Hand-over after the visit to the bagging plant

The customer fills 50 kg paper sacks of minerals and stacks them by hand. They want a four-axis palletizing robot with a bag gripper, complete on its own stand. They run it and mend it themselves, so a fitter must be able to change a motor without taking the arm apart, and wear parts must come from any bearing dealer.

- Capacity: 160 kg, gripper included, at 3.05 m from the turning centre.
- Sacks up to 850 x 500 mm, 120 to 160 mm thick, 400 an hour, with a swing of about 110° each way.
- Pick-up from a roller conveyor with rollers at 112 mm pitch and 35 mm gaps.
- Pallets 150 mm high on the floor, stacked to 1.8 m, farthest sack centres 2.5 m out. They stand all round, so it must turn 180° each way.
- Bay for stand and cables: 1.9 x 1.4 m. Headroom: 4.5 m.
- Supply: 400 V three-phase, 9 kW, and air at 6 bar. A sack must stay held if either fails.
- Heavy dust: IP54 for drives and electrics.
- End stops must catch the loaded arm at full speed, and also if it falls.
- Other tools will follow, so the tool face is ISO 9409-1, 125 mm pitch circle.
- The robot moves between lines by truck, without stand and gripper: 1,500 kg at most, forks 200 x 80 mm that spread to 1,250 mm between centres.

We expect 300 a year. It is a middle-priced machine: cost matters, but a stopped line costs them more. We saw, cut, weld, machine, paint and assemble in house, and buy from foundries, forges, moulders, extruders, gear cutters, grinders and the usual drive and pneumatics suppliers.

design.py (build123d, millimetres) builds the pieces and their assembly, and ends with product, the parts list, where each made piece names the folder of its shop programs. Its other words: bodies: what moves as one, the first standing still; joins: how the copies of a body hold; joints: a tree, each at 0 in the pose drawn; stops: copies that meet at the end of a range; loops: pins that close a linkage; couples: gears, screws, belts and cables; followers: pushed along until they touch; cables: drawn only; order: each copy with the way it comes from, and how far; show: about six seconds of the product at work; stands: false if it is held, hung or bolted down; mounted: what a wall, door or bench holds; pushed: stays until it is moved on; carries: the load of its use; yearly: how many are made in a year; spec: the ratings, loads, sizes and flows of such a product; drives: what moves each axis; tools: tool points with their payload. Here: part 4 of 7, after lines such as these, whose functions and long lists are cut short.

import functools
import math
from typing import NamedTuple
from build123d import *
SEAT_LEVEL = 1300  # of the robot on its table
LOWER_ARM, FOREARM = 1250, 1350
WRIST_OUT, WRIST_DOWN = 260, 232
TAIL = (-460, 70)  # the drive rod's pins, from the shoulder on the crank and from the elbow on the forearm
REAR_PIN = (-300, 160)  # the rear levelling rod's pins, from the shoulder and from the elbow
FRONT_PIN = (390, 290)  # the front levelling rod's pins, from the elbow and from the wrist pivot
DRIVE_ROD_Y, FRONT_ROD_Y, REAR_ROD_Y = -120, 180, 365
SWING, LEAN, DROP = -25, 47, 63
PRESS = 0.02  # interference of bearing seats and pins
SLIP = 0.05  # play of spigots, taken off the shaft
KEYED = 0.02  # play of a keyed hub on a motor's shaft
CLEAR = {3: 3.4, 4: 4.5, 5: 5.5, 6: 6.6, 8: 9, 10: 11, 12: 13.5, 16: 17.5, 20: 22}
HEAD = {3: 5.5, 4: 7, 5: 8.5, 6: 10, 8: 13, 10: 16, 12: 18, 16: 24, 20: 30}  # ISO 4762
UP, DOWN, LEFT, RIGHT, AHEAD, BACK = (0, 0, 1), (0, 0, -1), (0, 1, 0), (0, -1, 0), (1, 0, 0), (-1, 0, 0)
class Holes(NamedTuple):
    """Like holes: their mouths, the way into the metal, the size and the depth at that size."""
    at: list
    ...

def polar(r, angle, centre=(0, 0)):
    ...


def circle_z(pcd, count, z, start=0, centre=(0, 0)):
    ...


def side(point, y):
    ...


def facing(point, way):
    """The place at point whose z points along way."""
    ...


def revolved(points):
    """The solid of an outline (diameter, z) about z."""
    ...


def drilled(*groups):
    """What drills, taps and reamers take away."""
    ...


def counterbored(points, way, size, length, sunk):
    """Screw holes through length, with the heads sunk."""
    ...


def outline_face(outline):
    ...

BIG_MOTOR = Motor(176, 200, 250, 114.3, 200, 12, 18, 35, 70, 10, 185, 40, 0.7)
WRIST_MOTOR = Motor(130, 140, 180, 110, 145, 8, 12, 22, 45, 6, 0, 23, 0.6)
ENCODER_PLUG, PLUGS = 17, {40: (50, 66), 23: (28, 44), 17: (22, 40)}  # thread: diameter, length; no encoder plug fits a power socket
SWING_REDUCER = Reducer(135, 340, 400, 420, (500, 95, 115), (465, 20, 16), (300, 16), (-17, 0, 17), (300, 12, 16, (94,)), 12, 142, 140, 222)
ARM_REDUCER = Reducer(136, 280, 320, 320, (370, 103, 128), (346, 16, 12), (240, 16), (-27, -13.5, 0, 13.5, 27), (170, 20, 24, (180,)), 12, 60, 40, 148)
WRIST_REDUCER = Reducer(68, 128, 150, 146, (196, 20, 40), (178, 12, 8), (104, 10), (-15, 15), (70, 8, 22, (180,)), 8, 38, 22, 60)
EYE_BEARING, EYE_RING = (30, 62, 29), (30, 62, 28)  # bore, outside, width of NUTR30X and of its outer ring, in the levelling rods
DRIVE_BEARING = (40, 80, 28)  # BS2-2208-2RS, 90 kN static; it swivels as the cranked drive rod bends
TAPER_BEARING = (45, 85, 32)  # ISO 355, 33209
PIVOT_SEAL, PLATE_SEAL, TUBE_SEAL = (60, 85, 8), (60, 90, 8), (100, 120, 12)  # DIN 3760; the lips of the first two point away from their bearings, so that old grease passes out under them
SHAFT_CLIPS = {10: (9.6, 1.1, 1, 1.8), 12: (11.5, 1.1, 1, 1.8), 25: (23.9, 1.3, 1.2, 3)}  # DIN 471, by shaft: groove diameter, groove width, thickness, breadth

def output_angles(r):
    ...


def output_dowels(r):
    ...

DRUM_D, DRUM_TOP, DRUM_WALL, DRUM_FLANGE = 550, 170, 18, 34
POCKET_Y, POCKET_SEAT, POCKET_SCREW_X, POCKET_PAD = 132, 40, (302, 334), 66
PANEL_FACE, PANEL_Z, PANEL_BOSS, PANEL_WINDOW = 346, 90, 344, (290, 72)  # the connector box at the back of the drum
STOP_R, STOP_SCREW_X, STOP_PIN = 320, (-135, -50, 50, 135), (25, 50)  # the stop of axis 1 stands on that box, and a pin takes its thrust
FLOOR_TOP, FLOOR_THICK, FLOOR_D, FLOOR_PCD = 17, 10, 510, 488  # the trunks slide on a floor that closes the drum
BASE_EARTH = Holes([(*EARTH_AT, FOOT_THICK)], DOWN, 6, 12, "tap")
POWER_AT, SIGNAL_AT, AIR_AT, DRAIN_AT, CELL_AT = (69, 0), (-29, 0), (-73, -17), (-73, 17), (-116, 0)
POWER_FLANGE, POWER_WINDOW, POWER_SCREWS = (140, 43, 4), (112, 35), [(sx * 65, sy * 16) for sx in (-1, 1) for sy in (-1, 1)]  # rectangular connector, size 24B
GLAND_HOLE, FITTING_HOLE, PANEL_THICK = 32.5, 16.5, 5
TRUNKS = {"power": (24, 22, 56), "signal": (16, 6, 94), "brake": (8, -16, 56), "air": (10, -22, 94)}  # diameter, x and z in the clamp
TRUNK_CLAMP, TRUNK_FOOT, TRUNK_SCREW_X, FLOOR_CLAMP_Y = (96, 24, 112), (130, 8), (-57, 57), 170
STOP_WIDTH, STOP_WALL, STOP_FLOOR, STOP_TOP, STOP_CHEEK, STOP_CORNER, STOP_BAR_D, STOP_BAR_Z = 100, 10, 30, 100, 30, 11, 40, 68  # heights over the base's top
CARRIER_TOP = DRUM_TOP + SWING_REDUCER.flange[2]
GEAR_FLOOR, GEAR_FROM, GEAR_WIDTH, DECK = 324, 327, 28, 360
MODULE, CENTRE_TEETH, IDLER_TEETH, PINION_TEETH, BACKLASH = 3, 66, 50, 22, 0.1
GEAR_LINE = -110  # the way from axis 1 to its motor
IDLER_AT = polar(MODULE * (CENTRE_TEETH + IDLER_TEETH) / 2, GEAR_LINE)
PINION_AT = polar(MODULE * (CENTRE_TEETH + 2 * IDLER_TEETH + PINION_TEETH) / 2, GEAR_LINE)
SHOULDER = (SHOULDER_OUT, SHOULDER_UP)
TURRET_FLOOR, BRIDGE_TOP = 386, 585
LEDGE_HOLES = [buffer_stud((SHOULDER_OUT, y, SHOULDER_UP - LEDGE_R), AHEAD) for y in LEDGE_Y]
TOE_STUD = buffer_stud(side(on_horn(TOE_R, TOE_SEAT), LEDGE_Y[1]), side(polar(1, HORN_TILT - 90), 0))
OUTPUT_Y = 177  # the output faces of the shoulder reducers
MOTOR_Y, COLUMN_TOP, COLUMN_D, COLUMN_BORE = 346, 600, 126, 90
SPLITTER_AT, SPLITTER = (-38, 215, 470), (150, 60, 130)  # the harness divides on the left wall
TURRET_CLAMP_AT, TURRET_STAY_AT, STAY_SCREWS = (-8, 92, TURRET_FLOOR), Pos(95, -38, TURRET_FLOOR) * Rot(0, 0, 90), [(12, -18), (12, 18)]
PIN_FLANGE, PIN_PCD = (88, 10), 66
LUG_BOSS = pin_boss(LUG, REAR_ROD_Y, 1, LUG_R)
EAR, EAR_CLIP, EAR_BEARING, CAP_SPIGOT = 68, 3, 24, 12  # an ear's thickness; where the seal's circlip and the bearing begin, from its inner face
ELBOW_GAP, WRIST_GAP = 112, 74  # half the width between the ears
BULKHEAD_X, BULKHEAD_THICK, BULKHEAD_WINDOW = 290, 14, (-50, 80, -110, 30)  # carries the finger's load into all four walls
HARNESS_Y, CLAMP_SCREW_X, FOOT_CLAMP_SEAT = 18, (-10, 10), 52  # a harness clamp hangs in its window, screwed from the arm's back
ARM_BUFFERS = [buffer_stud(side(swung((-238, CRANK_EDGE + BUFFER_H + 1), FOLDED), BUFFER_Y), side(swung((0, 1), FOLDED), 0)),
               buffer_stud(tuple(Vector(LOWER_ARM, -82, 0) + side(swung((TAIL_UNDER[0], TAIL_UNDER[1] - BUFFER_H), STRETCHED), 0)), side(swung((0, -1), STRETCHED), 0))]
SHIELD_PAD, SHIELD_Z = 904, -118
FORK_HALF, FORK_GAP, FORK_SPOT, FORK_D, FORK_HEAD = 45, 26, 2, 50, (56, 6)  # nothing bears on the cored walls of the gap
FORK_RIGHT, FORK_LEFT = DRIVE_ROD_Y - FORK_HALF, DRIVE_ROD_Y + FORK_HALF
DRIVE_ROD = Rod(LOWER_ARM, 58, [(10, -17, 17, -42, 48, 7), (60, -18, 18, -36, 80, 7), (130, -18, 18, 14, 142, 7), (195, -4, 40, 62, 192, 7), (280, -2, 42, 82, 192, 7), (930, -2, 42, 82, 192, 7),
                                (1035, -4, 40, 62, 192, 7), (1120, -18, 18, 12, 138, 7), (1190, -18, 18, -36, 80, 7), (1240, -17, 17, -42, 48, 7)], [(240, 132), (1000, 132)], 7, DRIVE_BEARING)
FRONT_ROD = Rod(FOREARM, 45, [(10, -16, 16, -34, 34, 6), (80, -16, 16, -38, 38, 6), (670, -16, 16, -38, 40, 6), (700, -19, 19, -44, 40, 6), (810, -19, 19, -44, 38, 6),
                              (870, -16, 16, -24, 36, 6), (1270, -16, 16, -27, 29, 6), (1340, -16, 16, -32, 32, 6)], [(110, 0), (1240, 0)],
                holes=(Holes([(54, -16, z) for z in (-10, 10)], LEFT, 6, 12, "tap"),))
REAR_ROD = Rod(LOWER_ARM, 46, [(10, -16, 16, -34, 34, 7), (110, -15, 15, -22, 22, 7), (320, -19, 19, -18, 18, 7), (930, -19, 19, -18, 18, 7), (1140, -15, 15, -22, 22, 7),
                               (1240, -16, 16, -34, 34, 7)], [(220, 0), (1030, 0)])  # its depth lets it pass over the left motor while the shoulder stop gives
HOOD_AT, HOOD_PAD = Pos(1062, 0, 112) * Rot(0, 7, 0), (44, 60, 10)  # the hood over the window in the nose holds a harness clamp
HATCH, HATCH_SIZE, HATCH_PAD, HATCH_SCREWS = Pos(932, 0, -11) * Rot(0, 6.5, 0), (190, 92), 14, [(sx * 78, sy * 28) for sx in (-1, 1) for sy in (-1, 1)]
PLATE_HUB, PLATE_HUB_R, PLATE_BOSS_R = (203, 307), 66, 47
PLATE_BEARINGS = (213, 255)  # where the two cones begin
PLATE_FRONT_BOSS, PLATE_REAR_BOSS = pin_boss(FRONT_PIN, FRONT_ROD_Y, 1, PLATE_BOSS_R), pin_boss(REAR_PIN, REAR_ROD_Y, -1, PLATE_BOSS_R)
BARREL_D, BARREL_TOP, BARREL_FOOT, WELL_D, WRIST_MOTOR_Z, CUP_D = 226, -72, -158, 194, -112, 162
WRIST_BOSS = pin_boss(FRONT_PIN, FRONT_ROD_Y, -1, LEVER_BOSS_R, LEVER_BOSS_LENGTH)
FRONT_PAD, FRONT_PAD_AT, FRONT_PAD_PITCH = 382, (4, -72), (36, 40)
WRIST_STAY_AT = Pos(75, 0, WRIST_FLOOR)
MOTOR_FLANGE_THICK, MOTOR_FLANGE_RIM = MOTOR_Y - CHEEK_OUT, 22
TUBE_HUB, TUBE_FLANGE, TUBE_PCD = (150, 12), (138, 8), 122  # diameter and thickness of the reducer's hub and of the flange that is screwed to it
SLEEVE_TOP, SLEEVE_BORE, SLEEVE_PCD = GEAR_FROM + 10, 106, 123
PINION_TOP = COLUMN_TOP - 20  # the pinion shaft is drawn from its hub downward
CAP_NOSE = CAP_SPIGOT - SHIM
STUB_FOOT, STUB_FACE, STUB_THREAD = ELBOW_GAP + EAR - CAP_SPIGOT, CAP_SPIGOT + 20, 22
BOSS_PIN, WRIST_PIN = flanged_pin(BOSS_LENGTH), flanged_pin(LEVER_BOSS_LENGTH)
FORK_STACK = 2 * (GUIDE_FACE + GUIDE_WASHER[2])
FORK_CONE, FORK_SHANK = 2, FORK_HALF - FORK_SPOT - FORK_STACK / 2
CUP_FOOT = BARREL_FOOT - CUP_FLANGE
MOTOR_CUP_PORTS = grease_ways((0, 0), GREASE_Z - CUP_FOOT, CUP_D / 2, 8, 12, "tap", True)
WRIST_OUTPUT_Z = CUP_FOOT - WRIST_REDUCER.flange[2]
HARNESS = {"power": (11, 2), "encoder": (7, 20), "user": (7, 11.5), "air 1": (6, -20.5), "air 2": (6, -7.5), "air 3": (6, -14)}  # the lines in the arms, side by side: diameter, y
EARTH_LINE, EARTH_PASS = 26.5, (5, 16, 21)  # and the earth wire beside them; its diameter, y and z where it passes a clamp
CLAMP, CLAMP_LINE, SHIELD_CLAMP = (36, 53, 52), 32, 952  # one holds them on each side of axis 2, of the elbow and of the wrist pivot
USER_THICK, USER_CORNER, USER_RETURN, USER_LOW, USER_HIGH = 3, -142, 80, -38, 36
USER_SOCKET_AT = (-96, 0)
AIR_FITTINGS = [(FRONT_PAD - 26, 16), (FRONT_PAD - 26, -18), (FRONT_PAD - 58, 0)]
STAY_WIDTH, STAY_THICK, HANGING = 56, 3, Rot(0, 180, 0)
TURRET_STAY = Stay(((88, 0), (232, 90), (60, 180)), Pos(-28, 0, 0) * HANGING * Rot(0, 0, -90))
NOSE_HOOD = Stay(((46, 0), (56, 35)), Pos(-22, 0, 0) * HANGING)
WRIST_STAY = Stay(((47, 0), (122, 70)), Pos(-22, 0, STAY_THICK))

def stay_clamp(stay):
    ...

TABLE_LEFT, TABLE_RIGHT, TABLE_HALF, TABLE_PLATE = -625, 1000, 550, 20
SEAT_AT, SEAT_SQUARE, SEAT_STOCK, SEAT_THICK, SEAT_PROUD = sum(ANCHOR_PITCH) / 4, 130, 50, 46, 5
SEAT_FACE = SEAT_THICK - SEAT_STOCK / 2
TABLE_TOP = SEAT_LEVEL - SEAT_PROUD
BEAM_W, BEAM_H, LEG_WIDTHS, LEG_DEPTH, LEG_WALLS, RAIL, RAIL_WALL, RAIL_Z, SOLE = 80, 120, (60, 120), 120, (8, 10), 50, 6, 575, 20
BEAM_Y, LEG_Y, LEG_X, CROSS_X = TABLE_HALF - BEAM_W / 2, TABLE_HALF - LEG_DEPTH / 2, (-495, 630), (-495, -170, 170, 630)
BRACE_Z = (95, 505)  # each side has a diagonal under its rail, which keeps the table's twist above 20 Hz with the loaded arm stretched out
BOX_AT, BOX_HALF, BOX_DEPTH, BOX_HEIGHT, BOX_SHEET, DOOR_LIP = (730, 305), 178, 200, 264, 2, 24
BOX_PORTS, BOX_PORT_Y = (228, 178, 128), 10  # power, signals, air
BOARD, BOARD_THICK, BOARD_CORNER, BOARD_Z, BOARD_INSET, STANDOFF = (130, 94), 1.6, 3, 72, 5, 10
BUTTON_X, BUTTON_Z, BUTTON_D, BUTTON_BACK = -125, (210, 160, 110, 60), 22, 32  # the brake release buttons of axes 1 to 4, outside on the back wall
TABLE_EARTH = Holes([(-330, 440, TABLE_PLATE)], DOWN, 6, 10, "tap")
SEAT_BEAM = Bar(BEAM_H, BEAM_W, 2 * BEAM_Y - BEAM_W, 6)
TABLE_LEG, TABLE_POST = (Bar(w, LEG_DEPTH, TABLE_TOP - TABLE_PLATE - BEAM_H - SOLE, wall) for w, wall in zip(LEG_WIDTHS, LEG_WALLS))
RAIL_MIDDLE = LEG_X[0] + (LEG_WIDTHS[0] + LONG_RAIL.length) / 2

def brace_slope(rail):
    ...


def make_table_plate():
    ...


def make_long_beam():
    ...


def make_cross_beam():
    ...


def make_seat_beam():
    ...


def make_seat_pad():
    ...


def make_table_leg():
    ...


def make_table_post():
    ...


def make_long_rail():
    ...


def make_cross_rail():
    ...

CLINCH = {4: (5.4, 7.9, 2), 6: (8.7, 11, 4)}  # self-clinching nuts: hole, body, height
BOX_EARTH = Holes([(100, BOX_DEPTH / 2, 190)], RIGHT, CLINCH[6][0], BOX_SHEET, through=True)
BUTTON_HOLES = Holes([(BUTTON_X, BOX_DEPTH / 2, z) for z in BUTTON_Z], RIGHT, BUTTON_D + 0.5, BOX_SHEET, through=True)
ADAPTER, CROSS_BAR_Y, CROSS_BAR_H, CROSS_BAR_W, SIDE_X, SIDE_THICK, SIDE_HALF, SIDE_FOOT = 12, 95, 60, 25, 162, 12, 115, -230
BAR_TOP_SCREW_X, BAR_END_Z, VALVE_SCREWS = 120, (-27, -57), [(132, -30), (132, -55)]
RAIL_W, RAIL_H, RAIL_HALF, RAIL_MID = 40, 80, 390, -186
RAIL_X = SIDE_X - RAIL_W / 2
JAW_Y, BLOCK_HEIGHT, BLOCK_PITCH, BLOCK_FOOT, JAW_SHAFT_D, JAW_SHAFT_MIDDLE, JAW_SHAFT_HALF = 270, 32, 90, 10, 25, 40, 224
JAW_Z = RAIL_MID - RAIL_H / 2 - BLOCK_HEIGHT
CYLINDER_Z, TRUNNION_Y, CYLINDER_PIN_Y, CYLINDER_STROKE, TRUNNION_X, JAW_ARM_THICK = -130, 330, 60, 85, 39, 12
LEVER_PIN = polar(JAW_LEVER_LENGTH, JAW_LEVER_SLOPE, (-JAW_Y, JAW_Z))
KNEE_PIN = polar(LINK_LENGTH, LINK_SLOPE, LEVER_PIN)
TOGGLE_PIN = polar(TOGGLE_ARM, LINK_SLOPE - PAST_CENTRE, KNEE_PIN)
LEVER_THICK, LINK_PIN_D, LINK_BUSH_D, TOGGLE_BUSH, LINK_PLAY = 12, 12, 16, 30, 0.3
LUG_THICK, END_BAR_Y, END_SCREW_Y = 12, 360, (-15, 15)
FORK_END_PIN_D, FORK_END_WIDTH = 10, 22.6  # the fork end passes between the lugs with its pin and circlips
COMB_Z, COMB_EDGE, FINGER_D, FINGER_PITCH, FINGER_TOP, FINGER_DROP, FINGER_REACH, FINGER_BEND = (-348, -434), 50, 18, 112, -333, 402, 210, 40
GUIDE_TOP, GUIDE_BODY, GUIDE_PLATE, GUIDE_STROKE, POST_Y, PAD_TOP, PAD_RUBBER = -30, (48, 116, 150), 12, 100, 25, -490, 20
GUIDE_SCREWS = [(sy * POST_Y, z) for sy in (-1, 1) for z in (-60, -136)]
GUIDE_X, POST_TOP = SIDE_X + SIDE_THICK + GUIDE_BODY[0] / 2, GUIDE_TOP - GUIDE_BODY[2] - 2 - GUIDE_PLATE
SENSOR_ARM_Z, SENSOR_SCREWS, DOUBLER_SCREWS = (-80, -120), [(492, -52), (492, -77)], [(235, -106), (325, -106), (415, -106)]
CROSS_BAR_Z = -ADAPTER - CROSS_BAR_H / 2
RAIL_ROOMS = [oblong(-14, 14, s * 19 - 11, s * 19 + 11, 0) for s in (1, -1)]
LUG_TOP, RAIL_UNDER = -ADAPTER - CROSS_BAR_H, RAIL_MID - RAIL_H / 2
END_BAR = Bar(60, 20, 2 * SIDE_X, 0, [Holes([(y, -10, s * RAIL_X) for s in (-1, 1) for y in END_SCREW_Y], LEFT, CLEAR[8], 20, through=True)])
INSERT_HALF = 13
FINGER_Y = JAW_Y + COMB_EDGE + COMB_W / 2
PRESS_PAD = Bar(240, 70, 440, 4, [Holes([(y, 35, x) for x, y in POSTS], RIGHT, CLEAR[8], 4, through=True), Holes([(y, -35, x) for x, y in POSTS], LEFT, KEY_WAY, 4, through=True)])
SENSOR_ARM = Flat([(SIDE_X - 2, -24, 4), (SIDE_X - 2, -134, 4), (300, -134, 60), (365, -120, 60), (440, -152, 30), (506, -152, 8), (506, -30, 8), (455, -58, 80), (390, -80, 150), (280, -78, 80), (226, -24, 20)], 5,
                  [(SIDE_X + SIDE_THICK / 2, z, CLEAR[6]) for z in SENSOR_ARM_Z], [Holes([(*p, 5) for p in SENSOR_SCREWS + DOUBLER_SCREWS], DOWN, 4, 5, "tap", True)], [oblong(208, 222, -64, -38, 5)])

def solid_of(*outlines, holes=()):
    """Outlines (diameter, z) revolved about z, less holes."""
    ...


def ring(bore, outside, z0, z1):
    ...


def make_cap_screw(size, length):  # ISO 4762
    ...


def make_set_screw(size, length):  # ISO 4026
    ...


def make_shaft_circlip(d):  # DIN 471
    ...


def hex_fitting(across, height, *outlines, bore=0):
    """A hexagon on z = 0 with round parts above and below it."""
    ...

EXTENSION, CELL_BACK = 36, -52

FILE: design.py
def make_grease_extension():  # M8 at both ends
    with BuildPart() as extension:
        add(hex_fitting(11, EXTENSION, ring(0, 8, -8, 0), bore=4))
        add(revolved(ring(0, 8, EXTENSION - 10, EXTENSION)), mode=Mode.SUBTRACT)
    return extension.part


def make_drain_plug():  # DIN 910, M8
    return hex_fitting(12, 5, ring(0, 8, -8, 0))


def make_gland():  # M32
    return hex_fitting(36, 8, ring(0, 32, -12, 0), [(0, 8), (36, 8), (36, 26), (30, 32), (0, 32)], bore=25)


def make_gland_nut():
    return hex_fitting(41, 6, bore=32)


def make_panel_socket():  # round multipole socket for a 32 hole, with its plug in it
    return hex_fitting(38, 6, ring(0, 32, -16, 0), [(0, 6), (34, 6), (34, 14), (40, 14), (40, 32), (33, 32), (33, 56), (28, 64), (0, 64)])


def make_cell_holder():  # for a 32 hole, with an ER26500 cell behind its screw cap
    return hex_fitting(36, 5, ring(0, 31, CELL_BACK, -16), ring(0, 32, -16, 0), [(0, 5), (34, 5), (34, 16), (31, 18), (0, 18)])


def make_clamp_nut():  # ISO 4032, M6
    return hex_fitting(10, 5.2, bore=6)


def make_air_fitting():  # push-in bulkhead union, M16
    return hex_fitting(19, 5, ring(0, 16, -16, 0), ring(0, 17, 5, 18), bore=10)


def make_fitting_nut():
    return hex_fitting(21, 5, bore=16)


def make_drain_fitting():  # push-in, M8
    return hex_fitting(14, 6, ring(0, 8, -6, 0), ring(0, 14, 6, 20), bore=4)


def make_drain_union():  # bulkhead union, M16, with its screw plug in it
    return hex_fitting(19, 12, ring(0, 16, -16, 0), ring(0, 12, 12, 18))


POWER_END, POWER_BACK = 96, -24
POWER_HOLES = Holes([(*p, POWER_FLANGE[2]) for p in POWER_SCREWS], DOWN, CLEAR[4], POWER_FLANGE[2], through=True)


def make_power_socket():  # size 24B, with its plug latched in it
    length, width, thick = POWER_FLANGE
    with BuildPart() as socket:
        for size, low, high in (((POWER_WINDOW[0] - 4, POWER_WINDOW[1] - 2), POWER_BACK, 0), ((length, width), 0, thick), ((length - 20, width), thick, 27), ((length - 22, width - 2), 27, 72)):
            with BuildSketch(Plane.XY.offset(low)):
                RectangleRounded(*size, 4)
            extrude(amount=high - low)
        add(revolved([(0, 72), (38, 72), (38, POWER_END - 6), (30, POWER_END), (0, POWER_END)]))
        add(drilled(POWER_HOLES), mode=Mode.SUBTRACT)
    return socket.part


def make_release_button():  # sunk in its guard
    return solid_of([(0, -BUTTON_BACK), (20, -BUTTON_BACK), (20, -14), (BUTTON_D, -14), (BUTTON_D, 0), (36, 0), (36, 16), (31, 16), (31, 4), (22, 4), (22, 10), (0, 10)])


def make_button_nut():
    return hex_fitting(27, 5, bore=BUTTON_D)


def make_motor_plug(size):  # keyed
    d, end = PLUGS[size]
    return solid_of([(size, -8), (d, -8), (d, 0.3 * end), (d - 3, 0.3 * end), (d - 3, end - 10), (0.6 * d, end), (0, end), (0, 0), (size, 0)])


def make_standoff():  # self-clinching, M3
    return solid_of(ring(3, 4.2, 0, STANDOFF))


def make_clinch_nut(size):
    hole, body, height = CLINCH[size]
    return solid_of([(size, -0.9), (hole, -0.9), (hole, 0), (body, 0), (body, height), (size, height)])


EARTH_LUG = (26, 0, 5)  # where a wire enters


def make_earth_terminal():  # M6 screw, serrated washer and two ring lugs
    reach, _, height = EARTH_LUG
    with BuildPart() as terminal:
        add(revolved([(0, -8), (6, -8), (6, 0), (13, 0), (13, 4), (0, 4)]))
        with BuildSketch(Plane.XY.offset(4)):
            RegularPolygon(5, 6, major_radius=False)
        extrude(amount=4)
        with Locations((0, 0, 2)):
            Box(2 * reach - 8, 6, 2)
        add([Solid.make_cylinder(4, 14, Plane.YZ.shift_origin((0, 0, height)).offset(x)) for x in (-reach, reach - 14)])
    return terminal.part


def make_door_gasket():  # 3 thick, in a gap of 2
    with BuildPart() as gasket:
        with BuildSketch():
            Rectangle(2 * BOX_HALF - 1, BOX_HEIGHT - 1)
            Rectangle(2 * BOX_HALF - 21, BOX_HEIGHT - 21, mode=Mode.SUBTRACT)
        extrude(amount=3)
    return gasket.part


CLAMP_HOLES = Holes([(x, 0, 0) for x in CLAMP_SCREW_X], UP, 6, 16, "tap")
CLAMP_EARTH = Holes([(0, 0, CLAMP[2])], DOWN, 6, 9, "tap")


def make_harness_clamp():
    with BuildPart() as clamp:
        Box(*CLAMP, align=(Align.CENTER, Align.CENTER, Align.MIN))
        fillet(clamp.edges().filter_by(Axis.X).group_by(Axis.Z)[-1], 4)
        with BuildSketch(Plane.YZ):
            for d, y, z in [*((*line, CLAMP_LINE) for line in HARNESS.values()), EARTH_PASS]:
                with Locations((y, z)):
                    Circle(d / 2)
        extrude(amount=CLAMP[0], both=True, mode=Mode.SUBTRACT)
        add(drilled(CLAMP_HOLES, CLAMP_EARTH), mode=Mode.SUBTRACT)
    return clamp.part


TRUNK_CLAMP_HOLES = Holes([(x, 0, TRUNK_FOOT[1]) for x in TRUNK_SCREW_X], DOWN, CLEAR[6], TRUNK_FOOT[1], through=True)


def make_trunk_clamp():
    with BuildPart() as clamp:
        Box(*TRUNK_CLAMP, align=(Align.CENTER, Align.CENTER, Align.MIN))
        fillet(clamp.edges().filter_by(Axis.Y).group_by(Axis.Z)[-1], 8)
        Box(TRUNK_FOOT[0], TRUNK_CLAMP[1], TRUNK_FOOT[1], align=(Align.CENTER, Align.CENTER, Align.MIN))
        with BuildSketch(Plane.XZ):
            for d, x, z in TRUNKS.values():
                with Locations((x, z)):
                    Circle(d / 2)
        extrude(amount=TRUNK_CLAMP[1], both=True, mode=Mode.SUBTRACT)
        add(drilled(TRUNK_CLAMP_HOLES), mode=Mode.SUBTRACT)
    return clamp.part


SPLITTER_HOLES = Holes([(dx, 0, 0) for dx in (-50, 50)], RIGHT, 8, 18, "tap")
TRUNK_PLUG, POWER_PLUG, MID_PLUG, SMALL_PLUG, PUSH_IN = (42, 40), (36, 40), (28, 40), (22, 34), (14, 14)  # diameter, length

SPLITTER_PORTS = {  # every line has its own keyed plug or push-in fitting: place, way, size
    **{f"{name} trunk": ((TURRET_CLAMP_AT[0] + x - SPLITTER_AT[0], -SPLITTER[1], TURRET_FLOOR + z - SPLITTER_AT[2]), RIGHT, size)
       for (name, (_, x, z)), size in zip(TRUNKS.items(), (TRUNK_PLUG, MID_PLUG, SMALL_PLUG, (18, 18)))},
    **{name: ((-55, -SPLITTER[1], z), RIGHT, size) for name, z, size in (("power 3", -38, POWER_PLUG), ("encoder 3", 5, SMALL_PLUG))},
    **{name: ((-SPLITTER[0] / 2, y, z), BACK, size)
       for name, y, z, size in (("power 1", -30, 40, POWER_PLUG), ("encoder 1", -43, 7, SMALL_PLUG), ("power 2", -30, -40, POWER_PLUG), ("encoder 2", -17, -7, SMALL_PLUG))},
    **{name: ((x, y, SPLITTER[2] / 2), UP, size) for name, x, y, size in (("air 1", -62, -36, PUSH_IN), ("air 3", -46, -36, PUSH_IN), ("air 2", -30, -36, PUSH_IN), ("power", -5, -36, MID_PLUG),
                                                                         ("user", 23, -36, SMALL_PLUG), ("encoder", 48, -36, SMALL_PLUG), ("earth", 10, -12, PUSH_IN))}}


def make_splitter():  # with its plugs in it
    with BuildPart() as block:
        Box(*SPLITTER, align=(Align.CENTER, Align.MAX, Align.CENTER))
        fillet(block.edges().filter_by(Axis.Y), 5)
        for at, way, (d, length) in SPLITTER_PORTS.values():
            add(revolved([(0, 0), (d, 0), (d, 0.4 * length), (d - 3, 0.4 * length), (d - 3, 0.8 * length), (0.7 * d, length), (0, length)]).moved(facing(at, way)))
        add(drilled(SPLITTER_HOLES), mode=Mode.SUBTRACT)
    return block.part


# A servo motor stands on its flange at z = 0, shaft down, plug sockets toward +y.
def motor_bearing_size(m):
    return m.shaft + 0.1, 2 * m.shaft + 2, m.flange - 2


def motor_bore(m):
    return round(0.84 * m.square)


def motor_sockets(m):
    """Where the power plug and the encoder plug sit, and the way that they point."""
    middle = (m.frame + m.length) / 2
    return [((x, m.stem, middle - 34), DOWN) if m.stem else ((x, m.square / 2 + 12, middle), LEFT) for x in (-m.square / 7, m.square / 7)]


def motor_section(m, inset):
    with BuildSketch() as section:
        RectangleRounded(m.square - 2 * inset, m.square - 2 * inset, 8)
        notch = m.pcd / 2 * math.sqrt(0.5) - HEAD[m.screw] / 2 - 3
        with GridLocations(2 * notch + 60, 2 * notch + 60, 2, 2):
            RectangleRounded(60, 60, 10, mode=Mode.SUBTRACT)
    return section.sketch


def make_motor_frame(m):
    seat = motor_bearing_size(m)
    with BuildPart() as frame:
        with BuildSketch():
            RectangleRounded(m.square, m.square, 14)
        extrude(amount=m.flange)
        extrude(Plane.XY.offset(m.flange) * motor_section(m, 1), amount=m.frame - m.flange)
        add(revolved([(0, -4), (m.spigot - 1.5, -4), (m.spigot - SLIP, -3.2), (m.spigot - SLIP, 0), (0, 0)]))
        add(revolved([(0, -4), (m.shaft + 1, -4), (m.shaft + 1, 2), (seat[1], 2), (seat[1], m.flange + 2), (motor_bore(m), m.flange + 2), (motor_bore(m), m.frame), (0, m.frame)]), mode=Mode.SUBTRACT)
        add(revolved(ring(round(m.spigot) + 8, round(m.spigot) + 16, -1, 2.4)), mode=Mode.SUBTRACT)
        add(drilled(Holes(circle_z(m.pcd, 4, 0, 45), UP, CLEAR[m.screw], m.flange, through=True)), mode=Mode.SUBTRACT)
    return frame.part


def make_motor_stator(m):
    bore, start, end = motor_bore(m), m.flange + 6, 0.74 * m.frame
    gap, head = m.rotor * bore + 1, 0.08 * m.frame
    return solid_of([(gap, start + head), (gap + 8, start + head), (gap + 8, start), (bore - 10, start), (bore - 10, start + head), (bore, start + head), (bore, end - head),
                     (bore - 10, end - head), (bore - 10, end), (gap + 8, end), (gap + 8, end - head), (gap, end - head)])


def make_motor_rotor(m):
    start, end, core = m.flange + 6 + 0.08 * m.frame, 0.66 * m.frame, m.rotor * motor_bore(m)
    back = m.frame + motor_bearing_size(m)[2]
    with BuildPart() as rotor:
        add(revolved([(0, -m.reach), (m.shaft - 2, -m.reach), (m.shaft, 1 - m.reach), (m.shaft, m.flange + 0.05), (m.shaft + 8, m.flange + 0.05), (m.shaft + 8, start), (core, start), (core, end),
                      (m.shaft + 8, end), (m.shaft + 8, m.frame - 0.05), (m.shaft, m.frame - 0.05), (m.shaft, back), (12, back), (12, m.length - 12), (0, m.length - 12)]))
        with Locations((m.shaft / 2, 0, -m.reach / 2 - 4)):
            Box(6, m.key, m.reach - 16)
    return rotor.part


def make_motor_brake(m):
    start, bore = 0.77 * m.frame, motor_bore(m)
    return solid_of([(m.shaft + 8.2, start), (bore - 12, start), (bore - 12, start + 9), (bore - 24, start + 9), (bore - 24, start + 12), (bore, start + 12), (bore, m.frame),
                     (2 * m.shaft + 10, m.frame), (2 * m.shaft + 10, start + 12), (m.shaft + 8.2, start + 12)])


def make_motor_bearing(m):
    bore, outside, width = motor_bearing_size(m)
    return solid_of(ring(bore, outside, 0, width))


def make_motor_encoder(m):
    back = m.frame + motor_bearing_size(m)[2] + 3
    return solid_of([(12.2, back), (60, back), (60, m.length - 8), (0, m.length - 8), (0, m.length - 11), (12.2, m.length - 11)])


def make_motor_shield(m):
    _, seat, width = motor_bearing_size(m)
    middle = (m.frame + m.length) / 2
    with BuildPart() as shield:
        extrude(Plane.XY.offset(m.frame) * motor_section(m, 1), amount=width + 6)
        add(revolved([(0, m.frame), (0.62 * m.square, m.frame), (0.62 * m.square, m.length - 6), (0.56 * m.square, m.length), (0, m.length)]))
        rib = Solid.extrude(Face(Wire.make_polygon([(0, -2.5, m.frame), (m.square / 2 - 2, -2.5, m.frame), (m.square / 2 - 2, -2.5, middle + 4), (0.3 * m.square, -2.5, m.length - 4), (0, -2.5, m.length - 4)])), Vector(0, 5, 0))
        add([rib.moved(Rot(0, 0, a) * Pos(0, k * m.square / 9, 0)) for a in (0, 180, 270) for k in range(-2, 3)])
        with Locations((0, m.square / 4 + (15 if m.stem else 2), middle - 1)):
            Box(0.52 * m.square, m.square / 2 + (30 if m.stem else 4) - 6, m.length - m.frame - 2)
        for ((x, y, z), way), size in zip(motor_sockets(m), (m.plug, ENCODER_PLUG)):
            if m.stem:
                add(Solid.make_cylinder(size / 2 + 2, m.stem + size / 2 + 2 - m.square / 2, Plane(origin=(x, m.square / 2, middle), z_dir=LEFT)))
            add(revolved(ring(0, size, -34 if m.stem else -16, 0)).moved(facing((x, y, z), way)))
        add(revolved([(0, m.frame), (seat, m.frame), (seat, m.frame + width), (m.shaft + 2, m.frame + width), (m.shaft + 2, m.frame + width + 3), (64, m.frame + width + 3), (64, m.length - 4), (0, m.length - 4)]), mode=Mode.SUBTRACT)
    return shield.part


# A two-stage cycloidal reducer: pin case, two main bearings, carrier with three crank shafts and their planet gears, two discs, input gear.
def reducer_sizes(r):
    """Bore and outside of the main bearings, and the angles of the output screws."""
    return r.nose - 6, r.nose - 6 + 2 * round(0.045 * r.nose), output_angles(r)


def reducer_grooves(r):
    """The O-rings on the case: bore, place."""
    rear = (r.rear - 5, (r.flange[2] + r.length) / 2)
    return [rear, (r.front - 5, r.flange[1] - 12)] if r is ARM_REDUCER else [rear]


def reducer_threads(r):
    return Holes([(*polar(r.output[0] / 2, a), 0) for a in reducer_sizes(r)[2]], UP, r.output[1], 2.25 * r.output[1], "tap")


HUB_FACE, HUB_BORE = SWING_REDUCER.length + TUBE_HUB[1], TUBE_SEAL[0] + 4 * SLIP
HUB_HOLES, HUB_GROOVE = Holes(circle_z(TUBE_PCD, 6, HUB_FACE), DOWN, 6, 11, "tap"), HUB_FACE - 8
CASE_DRAIN = Holes([(-95, -110, SWING_REDUCER.length)], DOWN, 8, 7, "tap", True)  # at the bottom of the reducer of axis 1


def make_reducer_case(r):
    (inner, outer, _), n, (flange, start, end) = reducer_sizes(r), r.length, r.flange
    back = [(TUBE_HUB[0], n), (TUBE_HUB[0], HUB_FACE), (HUB_BORE, HUB_FACE), (HUB_BORE, 0.95 * n), (outer, 0.95 * n)] if r is SWING_REDUCER else [(outer, n)]
    front, rear = r.front - SLIP, r.rear - SLIP
    with BuildPart() as case:
        add(revolved([(r.nose + 0.4, 0.11 * n), (front - 2, 0.11 * n), (front, 0.11 * n + 1), (front, start), (flange, start), (flange, end), (rear, end), (rear, n - 0.8), (rear - 1.6, n), *back,
                      (outer, 0.7 * n), (inner + 4, 0.7 * n), (inner + 4, 0.34 * n), (outer, 0.34 * n), (outer, 0.2 * n), (r.nose + 0.4, 0.2 * n)]))
        for bore, z in reducer_grooves(r):
            add(revolved(ring(bore, bore + 6, z - 2, z + 2)), mode=Mode.SUBTRACT)
        add(drilled(Holes(circle_z(*r.ring[:2], start, 180 / r.ring[1]), UP, CLEAR[r.ring[2]], end - start, through=True),
                    Holes([(r.ring[0] / 2, 0, start)], UP, r.case_dowel, end - start, through=True)), mode=Mode.SUBTRACT)
        if r is SWING_REDUCER:
            add([revolved(ring(0, TUBE_SEAL[0] + 5, HUB_GROOVE - 2, HUB_GROOVE + 2)), *drilled(HUB_HOLES, CASE_DRAIN)], mode=Mode.SUBTRACT)
    return case.part


def make_reducer_bearing(r):
    inner, outer, _ = reducer_sizes(r)
    return solid_of(ring(inner + 0.1, outer, 0, 0.14 * r.length))


SLEEVE_BEARING, SLEEVE_BEARING_Z = (130, 164, 14), (30, 104)
OUTPUT_SCREW_SEAT = 110  # in the shoulder reducers the output screws pass through the carrier


def make_reducer_carrier(r):
    (inner, _, angles), n, size = reducer_sizes(r), r.length, r.output[1]
    planet = r.cranks - r.sun - 1
    with BuildPart() as carrier:
        add(revolved([(r.hollow, 0), (r.nose - 1.6, 0), (r.nose - SLIP, 0.8), (r.nose - SLIP, 0.2 * n - 0.05), (inner, 0.2 * n - 0.05), (inner, 0.36 * n), (r.hollow, 0.36 * n)]))
        add(revolved([(r.hollow, 0.68 * n), (inner, 0.68 * n), (inner, 0.84 * n + 0.05), (r.nose, 0.84 * n + 0.05), (r.nose, 0.93 * n), (r.hollow, 0.93 * n)]))
        with BuildSketch():
            with PolarLocations(r.cranks / 2, 3):
                Circle(planet / 2 + 2)
        extrude(amount=0.18 * n, mode=Mode.SUBTRACT)
        with BuildSketch(Plane.XY.offset(0.03 * n)):
            with PolarLocations(r.cranks / 2, 3):
                Circle(planet / 2)
        extrude(amount=0.13 * n)
        with BuildSketch(Plane.XY.offset(0.1 * n)):
            with PolarLocations(r.cranks / 2, 3):
                Circle(0.12 * r.cranks)
        extrude(amount=0.6 * n)
        with BuildSketch(Plane.XY.offset(0.3 * n)):
            with Locations(*(polar(r.output[0] / 2, a) for a in angles)):
                Circle(0.85 * size)
        extrude(amount=0.4 * n)
        if r is SWING_REDUCER:
            add([revolved(ring(0, SLEEVE_BEARING[1], z, z + SLEEVE_BEARING[2])) for z in SLEEVE_BEARING_Z], mode=Mode.SUBTRACT)
        rear = [(*p[:2], 0.93 * n) for p in reducer_threads(r).at]
        add(drilled(*counterbored(rear, DOWN, size, 0.93 * n, 0.93 * n - OUTPUT_SCREW_SEAT) if r is ARM_REDUCER else [reducer_threads(r)]), mode=Mode.SUBTRACT)
        add(drilled(Holes([(*p, 0) for p in output_dowels(r)], UP, *r.dowels[1:3], "spot")), mode=Mode.SUBTRACT)
    return carrier.part


def make_reducer_disc(r):  # its lobes and the case's pins are left out
    inner, _, angles = reducer_sizes(r)
    with BuildPart() as disc:
        with BuildSketch():
            Circle(inner / 2 + 1.5)
            Circle(r.hollow / 2, mode=Mode.SUBTRACT)
            with PolarLocations(r.cranks / 2, 3):
                Circle(0.12 * r.cranks, mode=Mode.SUBTRACT)
            with Locations(*(polar(r.output[0] / 2, a) for a in angles)):
                Circle(0.85 * r.output[1] + 1, mode=Mode.SUBTRACT)
        extrude(amount=0.14 * r.length)
    return disc.part


def gear_set_screw(r, m, motor_face):
    """The tapped hole in an input gear's hub, square to its key."""
    wall = (r.hollow - 5.2 - m.shaft) / 2
    return Holes([(0, m.shaft / 2 + wall, motor_face - m.reach / 2)], RIGHT, 8 if wall > 8 else 5, wall + 1, "tap", True)


ARM_INPUT, WRIST_INPUT = (ARM_REDUCER, BIG_MOTOR, MOTOR_Y - OUTPUT_Y), (WRIST_REDUCER, WRIST_MOTOR, WRIST_MOTOR_Z - WRIST_OUTPUT_Z)


def make_input_gear(r, m, motor_face):
    end, top, hub = motor_face - m.reach, motor_face - 6, r.hollow - 0.2
    with BuildPart() as gear:
        add(revolved([(0, 0.03 * r.length), (r.sun, 0.03 * r.length), (r.sun, 0.16 * r.length), (0.75 * r.sun, 0.16 * r.length), (0.75 * r.sun, end - 8), (hub - 5, end - 8), (hub - 5, top),
                      (m.shaft + 1.5, top), (m.shaft + KEYED, top - 0.8), (m.shaft + KEYED, end), (0, end)]))
        with Locations((0, 0, end)):
            Box(m.shaft / 2 + 3.3, m.key, top - end, align=(Align.MIN, Align.CENTER, Align.MIN), mode=Mode.SUBTRACT)
        add(drilled(gear_set_screw(r, m, motor_face)), mode=Mode.SUBTRACT)
    return gear.part


SLEEVE_HOLES = Holes(circle_z(SLEEVE_PCD, 8, CARRIER_TOP - SLEEVE_TOP), UP, 6, 17, "tap")


def make_input_sleeve():
    (journal, _, width), sun, top, foot = SLEEVE_BEARING, SWING_REDUCER.sun, CARRIER_TOP - SLEEVE_TOP, 0.92 * SWING_REDUCER.length
    seats = [p for z in SLEEVE_BEARING_Z for p in ((sun, z - 0.05), (journal - 0.1, z - 0.05), (journal - 0.1, z + width + 0.05), (sun, z + width + 0.05))]
    return solid_of([(SLEEVE_BORE, top), (sun, top), *seats, (sun, foot), (SLEEVE_BORE, foot)], holes=[SLEEVE_HOLES])


def make_sleeve_bearing():
    return solid_of(ring(*SLEEVE_BEARING[:2], 0, SLEEVE_BEARING[2]))


# The gripper's bought parts
def make_pillow_block():  # UP005, hung from its foot
    with BuildPart() as block:
        with Locations((0, BLOCK_HEIGHT - BLOCK_FOOT / 2, 0)):
            Box(112, BLOCK_FOOT, 22)
        with Locations((0, 14, 0)):
            Box(56, 28, 22)
        Cylinder(28, 22)
        add(revolved([(0, -11), (34.1, -11), (42.1, 0), (34.1, 11), (0, 11)]), mode=Mode.SUBTRACT)
        add(drilled(Holes([(s * BLOCK_PITCH / 2, BLOCK_HEIGHT, 0) for s in (-1, 1)], RIGHT, 10, BLOCK_FOOT, through=True)), mode=Mode.SUBTRACT)
    return block.part


def make_pillow_insert():
    bore = JAW_SHAFT_D - SLIP - PRESS
    return solid_of([(bore, -INSERT_HALF), (33, -INSERT_HALF), (34, -11), (42, 0), (34, 11), (33, INSERT_HALF), (bore, INSERT_HALF)])


def make_link_bush(length):  # ISO 2795
    return solid_of(ring(LINK_PIN_D + SLIP, LINK_BUSH_D + 2 * PRESS, -length / 2, length / 2))


CYLINDER_LENGTH, CYLINDER_FRONT = TRUNNION_Y - CYLINDER_PIN_Y, 145
TRUNNION_HOLES = [Holes([(s * (TRUNNION_X - 1), 0, 0)], (-s, 0, 0), 8, 16, "tap") for s in (1, -1)]


def make_cylinder_barrel():  # from its trunnions toward its rod
    with BuildPart() as barrel:
        add(revolved([(0, -45), (68, -45), (72, -43), (72, 25), (69, 25), (69, 125), (72, 125), (72, CYLINDER_FRONT), (20.1, CYLINDER_FRONT), (20.1, 130), (63, 130), (63, 25), (0, 25)]))
        add(Solid.make_cylinder(11, 2 * TRUNNION_X - 2, Plane.YZ.offset(1 - TRUNNION_X)))
        add(drilled(*TRUNNION_HOLES), mode=Mode.SUBTRACT)
    return barrel.part


def make_cylinder_rod():  # with its piston and fork end, drawn right out
    piston, fork = 25 + CYLINDER_STROKE, CYLINDER_LENGTH - 39
    with BuildPart() as rod:
        add(revolved([(0, piston), (62.9, piston), (62.9, 130), (20, 130), (20, fork), (0, fork)]))
        with Locations((0, 0, fork + 26)):
            Box(FORK_END_WIDTH, 24, 52)
        with Locations((0, 0, fork + 33)):
            Box(LEVER_THICK + 2 * LINK_PLAY, 30, 48, mode=Mode.SUBTRACT)
        add(Solid.make_cylinder((FORK_END_PIN_D + SLIP) / 2, 40, Plane(origin=(-20, 0, CYLINDER_LENGTH), z_dir=AHEAD)), mode=Mode.SUBTRACT)
    return rod.part


def make_shoulder_screw():  # ISO 7379, 10 x 10, M8
    with BuildPart() as screw:
        add(revolved([(0, -13), (8, -13), (8, 0), (9.98, 0), (9.98, 10), (16, 10), (16, 17), (0, 17)]))
        with BuildSketch(Plane.XY.offset(17)):
            RegularPolygon(2.5, 6, major_radius=False)
        extrude(amount=-4, mode=Mode.SUBTRACT)
    return screw.part


GUIDE_ROD_Y = 44
GUIDE_PLATE_HOLES = Holes([(0, s * POST_Y, POST_TOP) for s in (-1, 1)], UP, 8, GUIDE_PLATE, "tap", True)


def make_guide_body():  # compact guide cylinder, bore 32
    w, d, h = GUIDE_BODY
    with BuildPart() as body:
        with BuildSketch(Plane.XY.offset(GUIDE_TOP)):
            RectangleRounded(w, d, 3)
            with Locations((0, GUIDE_ROD_Y), (0, -GUIDE_ROD_Y)):
                Circle(8.05, mode=Mode.SUBTRACT)
            with GridLocations(14, d, 3, 2):
                Rectangle(5, 6, mode=Mode.SUBTRACT)
        extrude(amount=-h)
        add(revolved([(0, GUIDE_TOP - 14), (32, GUIDE_TOP - 14), (32, GUIDE_TOP - 30 - GUIDE_STROKE), (14.1, GUIDE_TOP - 30 - GUIDE_STROKE), (14.1, GUIDE_TOP - h), (0, GUIDE_TOP - h)]), mode=Mode.SUBTRACT)
        add(drilled(Holes([(w / 2, *p) for p in GUIDE_SCREWS], BACK, CLEAR[8], w, through=True)), mode=Mode.SUBTRACT)
    return body.part


def make_guide_slide():
    plate = POST_TOP + GUIDE_PLATE
    with BuildPart() as slide:
        with BuildSketch(Plane.XY.offset(POST_TOP)):
            RectangleRounded(GUIDE_BODY[0] - 4, GUIDE_BODY[1] - 4, 3)
        extrude(amount=GUIDE_PLATE)
        with BuildSketch(Plane.XY.offset(plate)):
            with Locations((0, GUIDE_ROD_Y), (0, -GUIDE_ROD_Y)):
                Circle(8)
        extrude(amount=GUIDE_BODY[2])
        add(revolved([(0, plate), (14, plate), (14, GUIDE_TOP - 30), (31.9, GUIDE_TOP - 30), (31.9, GUIDE_TOP - 14), (0, GUIDE_TOP - 14)]))
        add(drilled(GUIDE_PLATE_HOLES), mode=Mode.SUBTRACT)
    return slide.part


VALVE_THICK, SENSOR_THICK = 40, 16


def make_valve_block():
    x, z = VALVE_SCREWS[0][0], -56
    with BuildPart() as block:
        with Locations((x, 0, z)):
            Box(48, VALVE_THICK, 84, align=(Align.CENTER, Align.MAX, Align.CENTER))
        with Locations((x - 12, -VALVE_THICK / 2, z - 60), (x + 12, -VALVE_THICK / 2, z - 60)):
            Box(20, 30, 36)
        add(drilled(Holes([side(p, 0) for p in VALVE_SCREWS], RIGHT, CLEAR[6], VALVE_THICK, through=True)), mode=Mode.SUBTRACT)
    return block.part


def make_bag_sensor():
    x, z = SENSOR_SCREWS[0][0], (SENSOR_SCREWS[0][1] + SENSOR_SCREWS[1][1]) / 2
    with BuildPart() as sensor:
        with Locations((x + 10, 0, z)):
            Box(36, SENSOR_THICK, 50, align=(Align.CENTER, Align.MAX, Align.CENTER))
        fillet(sensor.edges().filter_by(Axis.Y), 3)
        add(drilled(Holes([side(p, 0) for p in SENSOR_SCREWS], RIGHT, CLEAR[4], SENSOR_THICK, through=True)), mode=Mode.SUBTRACT)
    return sensor.part


def make_rail_cap():
    with BuildPart() as cap:
        with BuildSketch():
            RectangleRounded(RAIL_W, RAIL_H, 2)
        extrude(amount=4)
        for room in RAIL_ROOMS:
            extrude(Face(outline_face(room).outer_wire().offset_2d(PRESS, Kind.INTERSECTION)), amount=8, dir=DOWN)
    return cap.part


# ---------------------------------------------------------------- where the links stand
TABLE, BASE = Pos(0, 0, TABLE_TOP), Pos(0, 0, SEAT_LEVEL)
TURRET = BASE * Rot(0, 0, SWING - 90)
AXLE = TURRET * Pos(side(SHOULDER, 0))
LOWER = AXLE * Rot(0, LEAN - 90, 0)
CRANK = AXLE * Rot(0, DROP, 0)
PLATE = LOWER * Pos(LOWER_ARM, 0, 0) * Rot(0, 90 - LEAN, 0)
FORE = PLATE * Rot(0, DROP, 0)
WRIST = FORE * Pos(FOREARM, 0, 0) * Rot(0, -DROP, 0)
TOOL = WRIST * Pos(WRIST_OUT, 0, -WRIST_DOWN) * Rot(0, 0, 90 - SWING)
DRIVE = CRANK * Pos(side(TAIL, DRIVE_ROD_Y)) * Rot(0, LEAN - 90 - DROP, 0)
REAR = AXLE * Pos(side(REAR_PIN, REAR_ROD_Y)) * Rot(0, LEAN - 90, 0)
FRONT = PLATE * Pos(side(FRONT_PIN, FRONT_ROD_Y)) * Rot(0, DROP, 0)
BOX = TABLE * Pos(BOX_AT)
HALVES = [TOOL, TOOL * Rot(0, 0, 180)]  # the near and the far half of the gripper
POCKETS = [BASE * Rot(0, 0, turn) * Pos(0, s * POCKET_Y, 0) for turn in (0, 180) for s in (-1, 1)]


def across(y, sign, centre=(0, 0)):
    """On a pivot at y, with z toward the left (1) or the right (-1) and y up."""
    return facing(side(centre, y), (0, sign, 0)) * Rot(0, 0, 180 * (sign > 0))


def lengthwise(x, y, z):
    return Location(Plane.YZ.shift_origin((0, y, z)).offset(x))


def heads(frame, holes, lift=0):
    """The places of screws that go into these holes, lift above their mouths."""
    return [frame * facing(Vector(p) - Vector(holes.way) * lift, tuple(-w for w in holes.way)) for p in holes.at]


BIG_MOTORS = [TURRET * Pos(*PINION_AT, COLUMN_TOP) * Rot(0, 0, 90), AXLE * across(MOTOR_Y, 1) * Rot(0, 0, 180), AXLE * across(-MOTOR_Y, -1) * Rot(0, 0, 180)]
SMALL_MOTOR = WRIST * Pos(WRIST_OUT, 0, WRIST_MOTOR_Z) * Rot(0, 0, 180)  # its plugs point to the right, clear of the forearm
PINION = TURRET * Pos(*PINION_AT, PINION_TOP) * Rot(0, 0, GEAR_LINE) * Rot(180, 0, 0)
IDLER_PLACE = TURRET * Pos(*IDLER_AT, GEAR_FROM) * Rot(0, 0, GEAR_LINE + 180 / IDLER_TEETH)
CENTRE_PLACE = TURRET * Pos(0, 0, GEAR_FROM) * Rot(0, 0, GEAR_LINE)
BIG_ROTORS = [TURRET * Pos(*PINION_AT, COLUMN_TOP) * Rot(0, 0, GEAR_LINE), *BIG_MOTORS[1:]]
SWING_CASE, SWING_OUTPUT = (frame * facing((0, 0, CARRIER_TOP), DOWN) for frame in (BASE, TURRET * Rot(0, 0, GEAR_LINE)))
ARM_CASES = [m * Pos(0, 0, OUTPUT_Y - MOTOR_Y) for m in BIG_MOTORS[1:]]
ARM_OUTPUTS = [LOWER * facing((0, OUTPUT_Y, 0), LEFT), CRANK * facing((0, -OUTPUT_Y, 0), RIGHT)]
WRIST_CASE, WRIST_CARRIER = SMALL_MOTOR * Pos(0, 0, WRIST_OUTPUT_Z - WRIST_MOTOR_Z), TOOL * Pos(0, 0, WRIST_OUTPUT_Z + WRIST_DOWN)
MOTOR_FLANGES = [m * Pos(0, 0, -MOTOR_FLANGE_THICK) for m in BIG_MOTORS[1:]]
EYES = [frame * across(-EYE_BEARING[2] / 2, 1, (x, 0)) for frame, rod in ((REAR, REAR_ROD), (FRONT, FRONT_ROD)) for x in (0, rod.length)]
DRIVE_EYES = [DRIVE * across(-DRIVE_BEARING[2] / 2, 1, (x, 0)) for x in (0, DRIVE_ROD.length)]
BOSS_PINS = [frame * across(seat.at[1], seat.way[1], seat.at[::2]) * Pos(0, 0, -PIN_FLANGE[1])
             for frame, (seat, _, _) in ((TURRET, LUG_BOSS), (PLATE, PLATE_REAR_BOSS), (PLATE, PLATE_FRONT_BOSS), (WRIST, WRIST_BOSS))]
WASHERS = [place * Pos(0, 0, pin.outside[-1][1] + EYE_BEARING[2]) for place, pin in zip(BOSS_PINS, 3 * [BOSS_PIN] + [WRIST_PIN])]
FORKS = [frame * across(FORK_RIGHT + FORK_SPOT - FORK_HEAD[1], 1, TAIL) for frame in (CRANK, FORE)]
FORK_BUSHES = [fork * Pos(0, 0, FORK_HEAD[1] + FORK_SHANK + FORK_STACK) for fork in FORKS]
FORK_SIDES = [frame * across(DRIVE_ROD_Y, s, TAIL) for frame in (CRANK, FORE) for s in (-1, 1)]
EARS = [frame * across(s * gap, s) for frame, gap in ((LOWER * Pos(LOWER_ARM, 0, 0), ELBOW_GAP), (WRIST, WRIST_GAP)) for s in (1, -1)]  # from their inner faces outward
TAPERS = [ear * Pos(0, 0, EAR_BEARING) for ear in EARS] + [PLATE * across(PLATE_BEARINGS[0], 1), PLATE * across(PLATE_BEARINGS[1] + TAPER_BEARING[2], -1)]
CAPS = [frame * facing((0, y - math.copysign(CAP_NOSE, y), 0), LEFT if y > 0 else RIGHT) * Rot(0, 0, -100 * (y > 0))
        for frame, y in ((LOWER * Pos(LOWER_ARM, 0, 0), -ELBOW_GAP - EAR), (PLATE, PLATE_HUB[1]), (WRIST, WRIST_GAP + EAR), (WRIST, -WRIST_GAP - EAR))]
STUB = LOWER * across(STUB_FOOT, 1, (LOWER_ARM, 0))
BOARD_PLACE = BOX * facing((0, BOX_DEPTH / 2 - STANDOFF, BOARD_Z), RIGHT)
BOX_WALLS = [[BOX * facing((s * BOX_HALF, BOX_PORT_Y, z), (s, 0, 0)) for z in BOX_PORTS] for s in (-1, 1)]
USER_SOCKET = WRIST * facing((FRONT_PAD + USER_THICK, *USER_SOCKET_AT), AHEAD)
FITTINGS = [WRIST * facing(side(p, USER_CORNER), RIGHT) for p in AIR_FITTINGS]
BLOCKS = [half * lengthwise(s * RAIL_X, -JAW_Y, JAW_Z) for half in HALVES for s in (-1, 1)]
CYLINDERS = [half * facing((0, -TRUNNION_Y, CYLINDER_Z), LEFT) for half in HALVES]
END_BARS = [half * lengthwise(0, -END_BAR_Y, RAIL_UNDER - END_BAR.h / 2) for half in HALVES]
LINK_PINS = [half * lengthwise(0, *p) for half in HALVES for p in (LEVER_PIN, KNEE_PIN)]
TOGGLE_PINS = [half * lengthwise(0, *TOGGLE_PIN) for half in HALVES]
FORK_END_PINS = [half * lengthwise(0, -CYLINDER_PIN_Y, CYLINDER_Z) for half in HALVES]
GUIDES = [half * Pos(GUIDE_X, 0, 0) for half in HALVES]
COMB_BARS = [half * lengthwise(0, -FINGER_Y, z) for half in HALVES for z in COMB_Z]
CROSS_BARS = [half * lengthwise(0, -CROSS_BAR_Y, CROSS_BAR_Z) for half in HALVES]
SIDES = [half * lengthwise(SIDE_X, 0, 0) for half in HALVES]
PAD = TOOL * lengthwise(0, 0, PAD_TOP - PRESS_PAD.h / 2)
VALVE, SENSOR = TOOL * Pos(0, -CROSS_BAR_Y - CROSS_BAR_W / 2, 0), TOOL * Pos(0, -SIDE_HALF - SENSOR_ARM.thick, 0)
STAYS = [TURRET * TURRET_STAY_AT, FORE * HOOD_AT, WRIST * WRIST_STAY_AT]
CLAMPS = [LOWER * Pos(SHIELD_CLAMP, 0, SHIELD_Z), FORE * HATCH, LOWER * Pos(BULKHEAD_X, HARNESS_Y, BULKHEAD_WINDOW[3]) * HANGING,
          *(place * stay_clamp(stay) for place, stay in zip(STAYS, (TURRET_STAY, NOSE_HOOD, WRIST_STAY)))]
TRUNK_CLAMPS = [BASE * Pos(0, FLOOR_CLAMP_Y, FLOOR_TOP), TURRET * Pos(TURRET_CLAMP_AT)]
EXTENSIONS = [place for port in MOTOR_CUP_PORTS for place in heads(WRIST * Pos(WRIST_OUT, 0, CUP_FOOT), port)]
EARTHS = [*heads(TABLE * Pos(0, 0, -TABLE_PLATE), TABLE_EARTH), *heads(BASE, BASE_EARTH), BOX * facing(BOX_EARTH.at[0], RIGHT) * Pos(0, 0, BOX_SHEET),
          *(clamp * Pos(CLAMP_EARTH.at[0]) for clamp in CLAMPS[:2])]
PANEL = BASE * facing((0, PANEL_FACE, PANEL_Z), LEFT)
POWER_SOCKET, SIGNAL_SOCKET, AIR_UNION, DRAIN_UNION, CELL_HOLDER = (PANEL * Pos(*p, PANEL_THICK) for p in (POWER_AT, SIGNAL_AT, AIR_AT, DRAIN_AT, CELL_AT))
BUTTONS = heads(BOX, BUTTON_HOLES)

STOP = BASE * lengthwise(0, STOP_R, DRUM_TOP + STOP_TOP / 2)
STOP_AXIS = BASE * lengthwise(0, STOP_R, DRUM_TOP + STOP_BAR_Z)
BUFFERS = [heads(LOWER, stud)[0] for stud in ARM_BUFFERS]
BLOCK_BUFFERS = [*(heads(TURRET, stud)[0] * Rot(0, 0, 90) for stud in LEDGE_HOLES), *heads(TURRET, TOE_STUD)]
MOTOR_PLUGS = [[place * facing(*socket) for socket in motor_sockets(m)] for m, places in ((BIG_MOTOR, BIG_MOTORS), (WRIST_MOTOR, [SMALL_MOTOR])) for place in places]  # power, encoder
BEAM_Z = TABLE_TOP - TABLE_PLATE - BEAM_H / 2


def at_each(places, piece):
    return [place * piece for place in places]


def lifted(places, *heights):
    return [place * Pos(0, 0, z) for place in places for z in heights]


def clipped(pins, d, grip):
    """The two circlips of each hinge pin."""
    return at_each(lifted(pins, -grip / 2 - SHAFT_CLIPS[d][2], grip / 2), make_shaft_circlip(d))


def screwed(size, length, frames, holes, lift=0):
    return at_each([place for frame in frames for place in heads(frame, holes, lift)], make_cap_screw(size, length))


def clocked(frame, hole, head, spigot=(0, 0, 0)):
    """The place of a relieved pin at this hole's mouth; its head points that way, and bears only round the spigot's axis."""
    at, head = Vector(hole.at[0]), Vector(head)
    return frame * Location(Plane(origin=at, x_dir=head.cross(at - Vector(spigot)).cross(head), z_dir=head))


def braced(rail, x, y, heading):
    """The place of the diagonal under a rail; it rises toward the heading."""
    return Pos(x, y, sum(BRACE_Z) / 2) * Rot(0, 0, heading) * Rot(0, 90 - brace_slope(rail), 0) * Rot(0, 0, 180)


def on_shaft(frames, holes, shaft):
    """Set screws as long as they are thick, with their tips on a shaft."""
    return at_each([place for frame in frames for place in heads(frame, holes, shaft / 2 + holes.d - holes.at[0][1])], make_set_screw(holes.d, holes.d))


def motor_screws(m):
    return Holes(circle_z(m.pcd, 4, m.flange, 45), DOWN, m.screw, m.flange)


def ring_screws(r):
    return Holes(circle_z(*r.ring[:2], r.flange[1], 180 / r.ring[1]), UP, r.ring[2], r.flange[2] - r.flange[1])


if __name__ == "__main__":
    assembly = Compound(children=[
        Pos(0, 0, TABLE_TOP - TABLE_PLATE) * make_table_plate(),  # Table plate-1
        *at_each([lengthwise((TABLE_LEFT + TABLE_RIGHT) / 2, s * BEAM_Y, BEAM_Z) for s in (-1, 1)], make_long_beam()),  # Long beam
        *at_each([facing((x, 0, BEAM_Z), RIGHT) for x in CROSS_X], make_cross_beam()),  # Cross beam
        *at_each([facing((s * SEAT_AT, 0, SEAT_LEVEL - SEAT_THICK - SEAT_BEAM.h / 2), RIGHT) for s in (-1, 1)], make_seat_beam()),  # Seat beam
        *at_each([BASE * Rot(0, 0, turn) * lengthwise(SEAT_AT, SEAT_AT, -SEAT_FACE) for turn in (90, 180, 270, 0)], make_seat_pad()),  # Seat pad
        *at_each([Pos(LEG_X[0], s * LEG_Y, SOLE + TABLE_LEG.length / 2) for s in (-1, 1)], make_table_leg()),  # Table leg
        *at_each([Pos(LEG_X[1], s * LEG_Y, SOLE + TABLE_POST.length / 2) for s in (-1, 1)], make_table_post()),  # Table post
        *at_each([lengthwise(RAIL_MIDDLE, s * LEG_Y, RAIL_Z) for s in (-1, 1)], make_long_rail()),  # Long rail
        *at_each([facing((x, 0, RAIL_Z), RIGHT) for x in LEG_X], make_cross_rail()),  # Cross rail
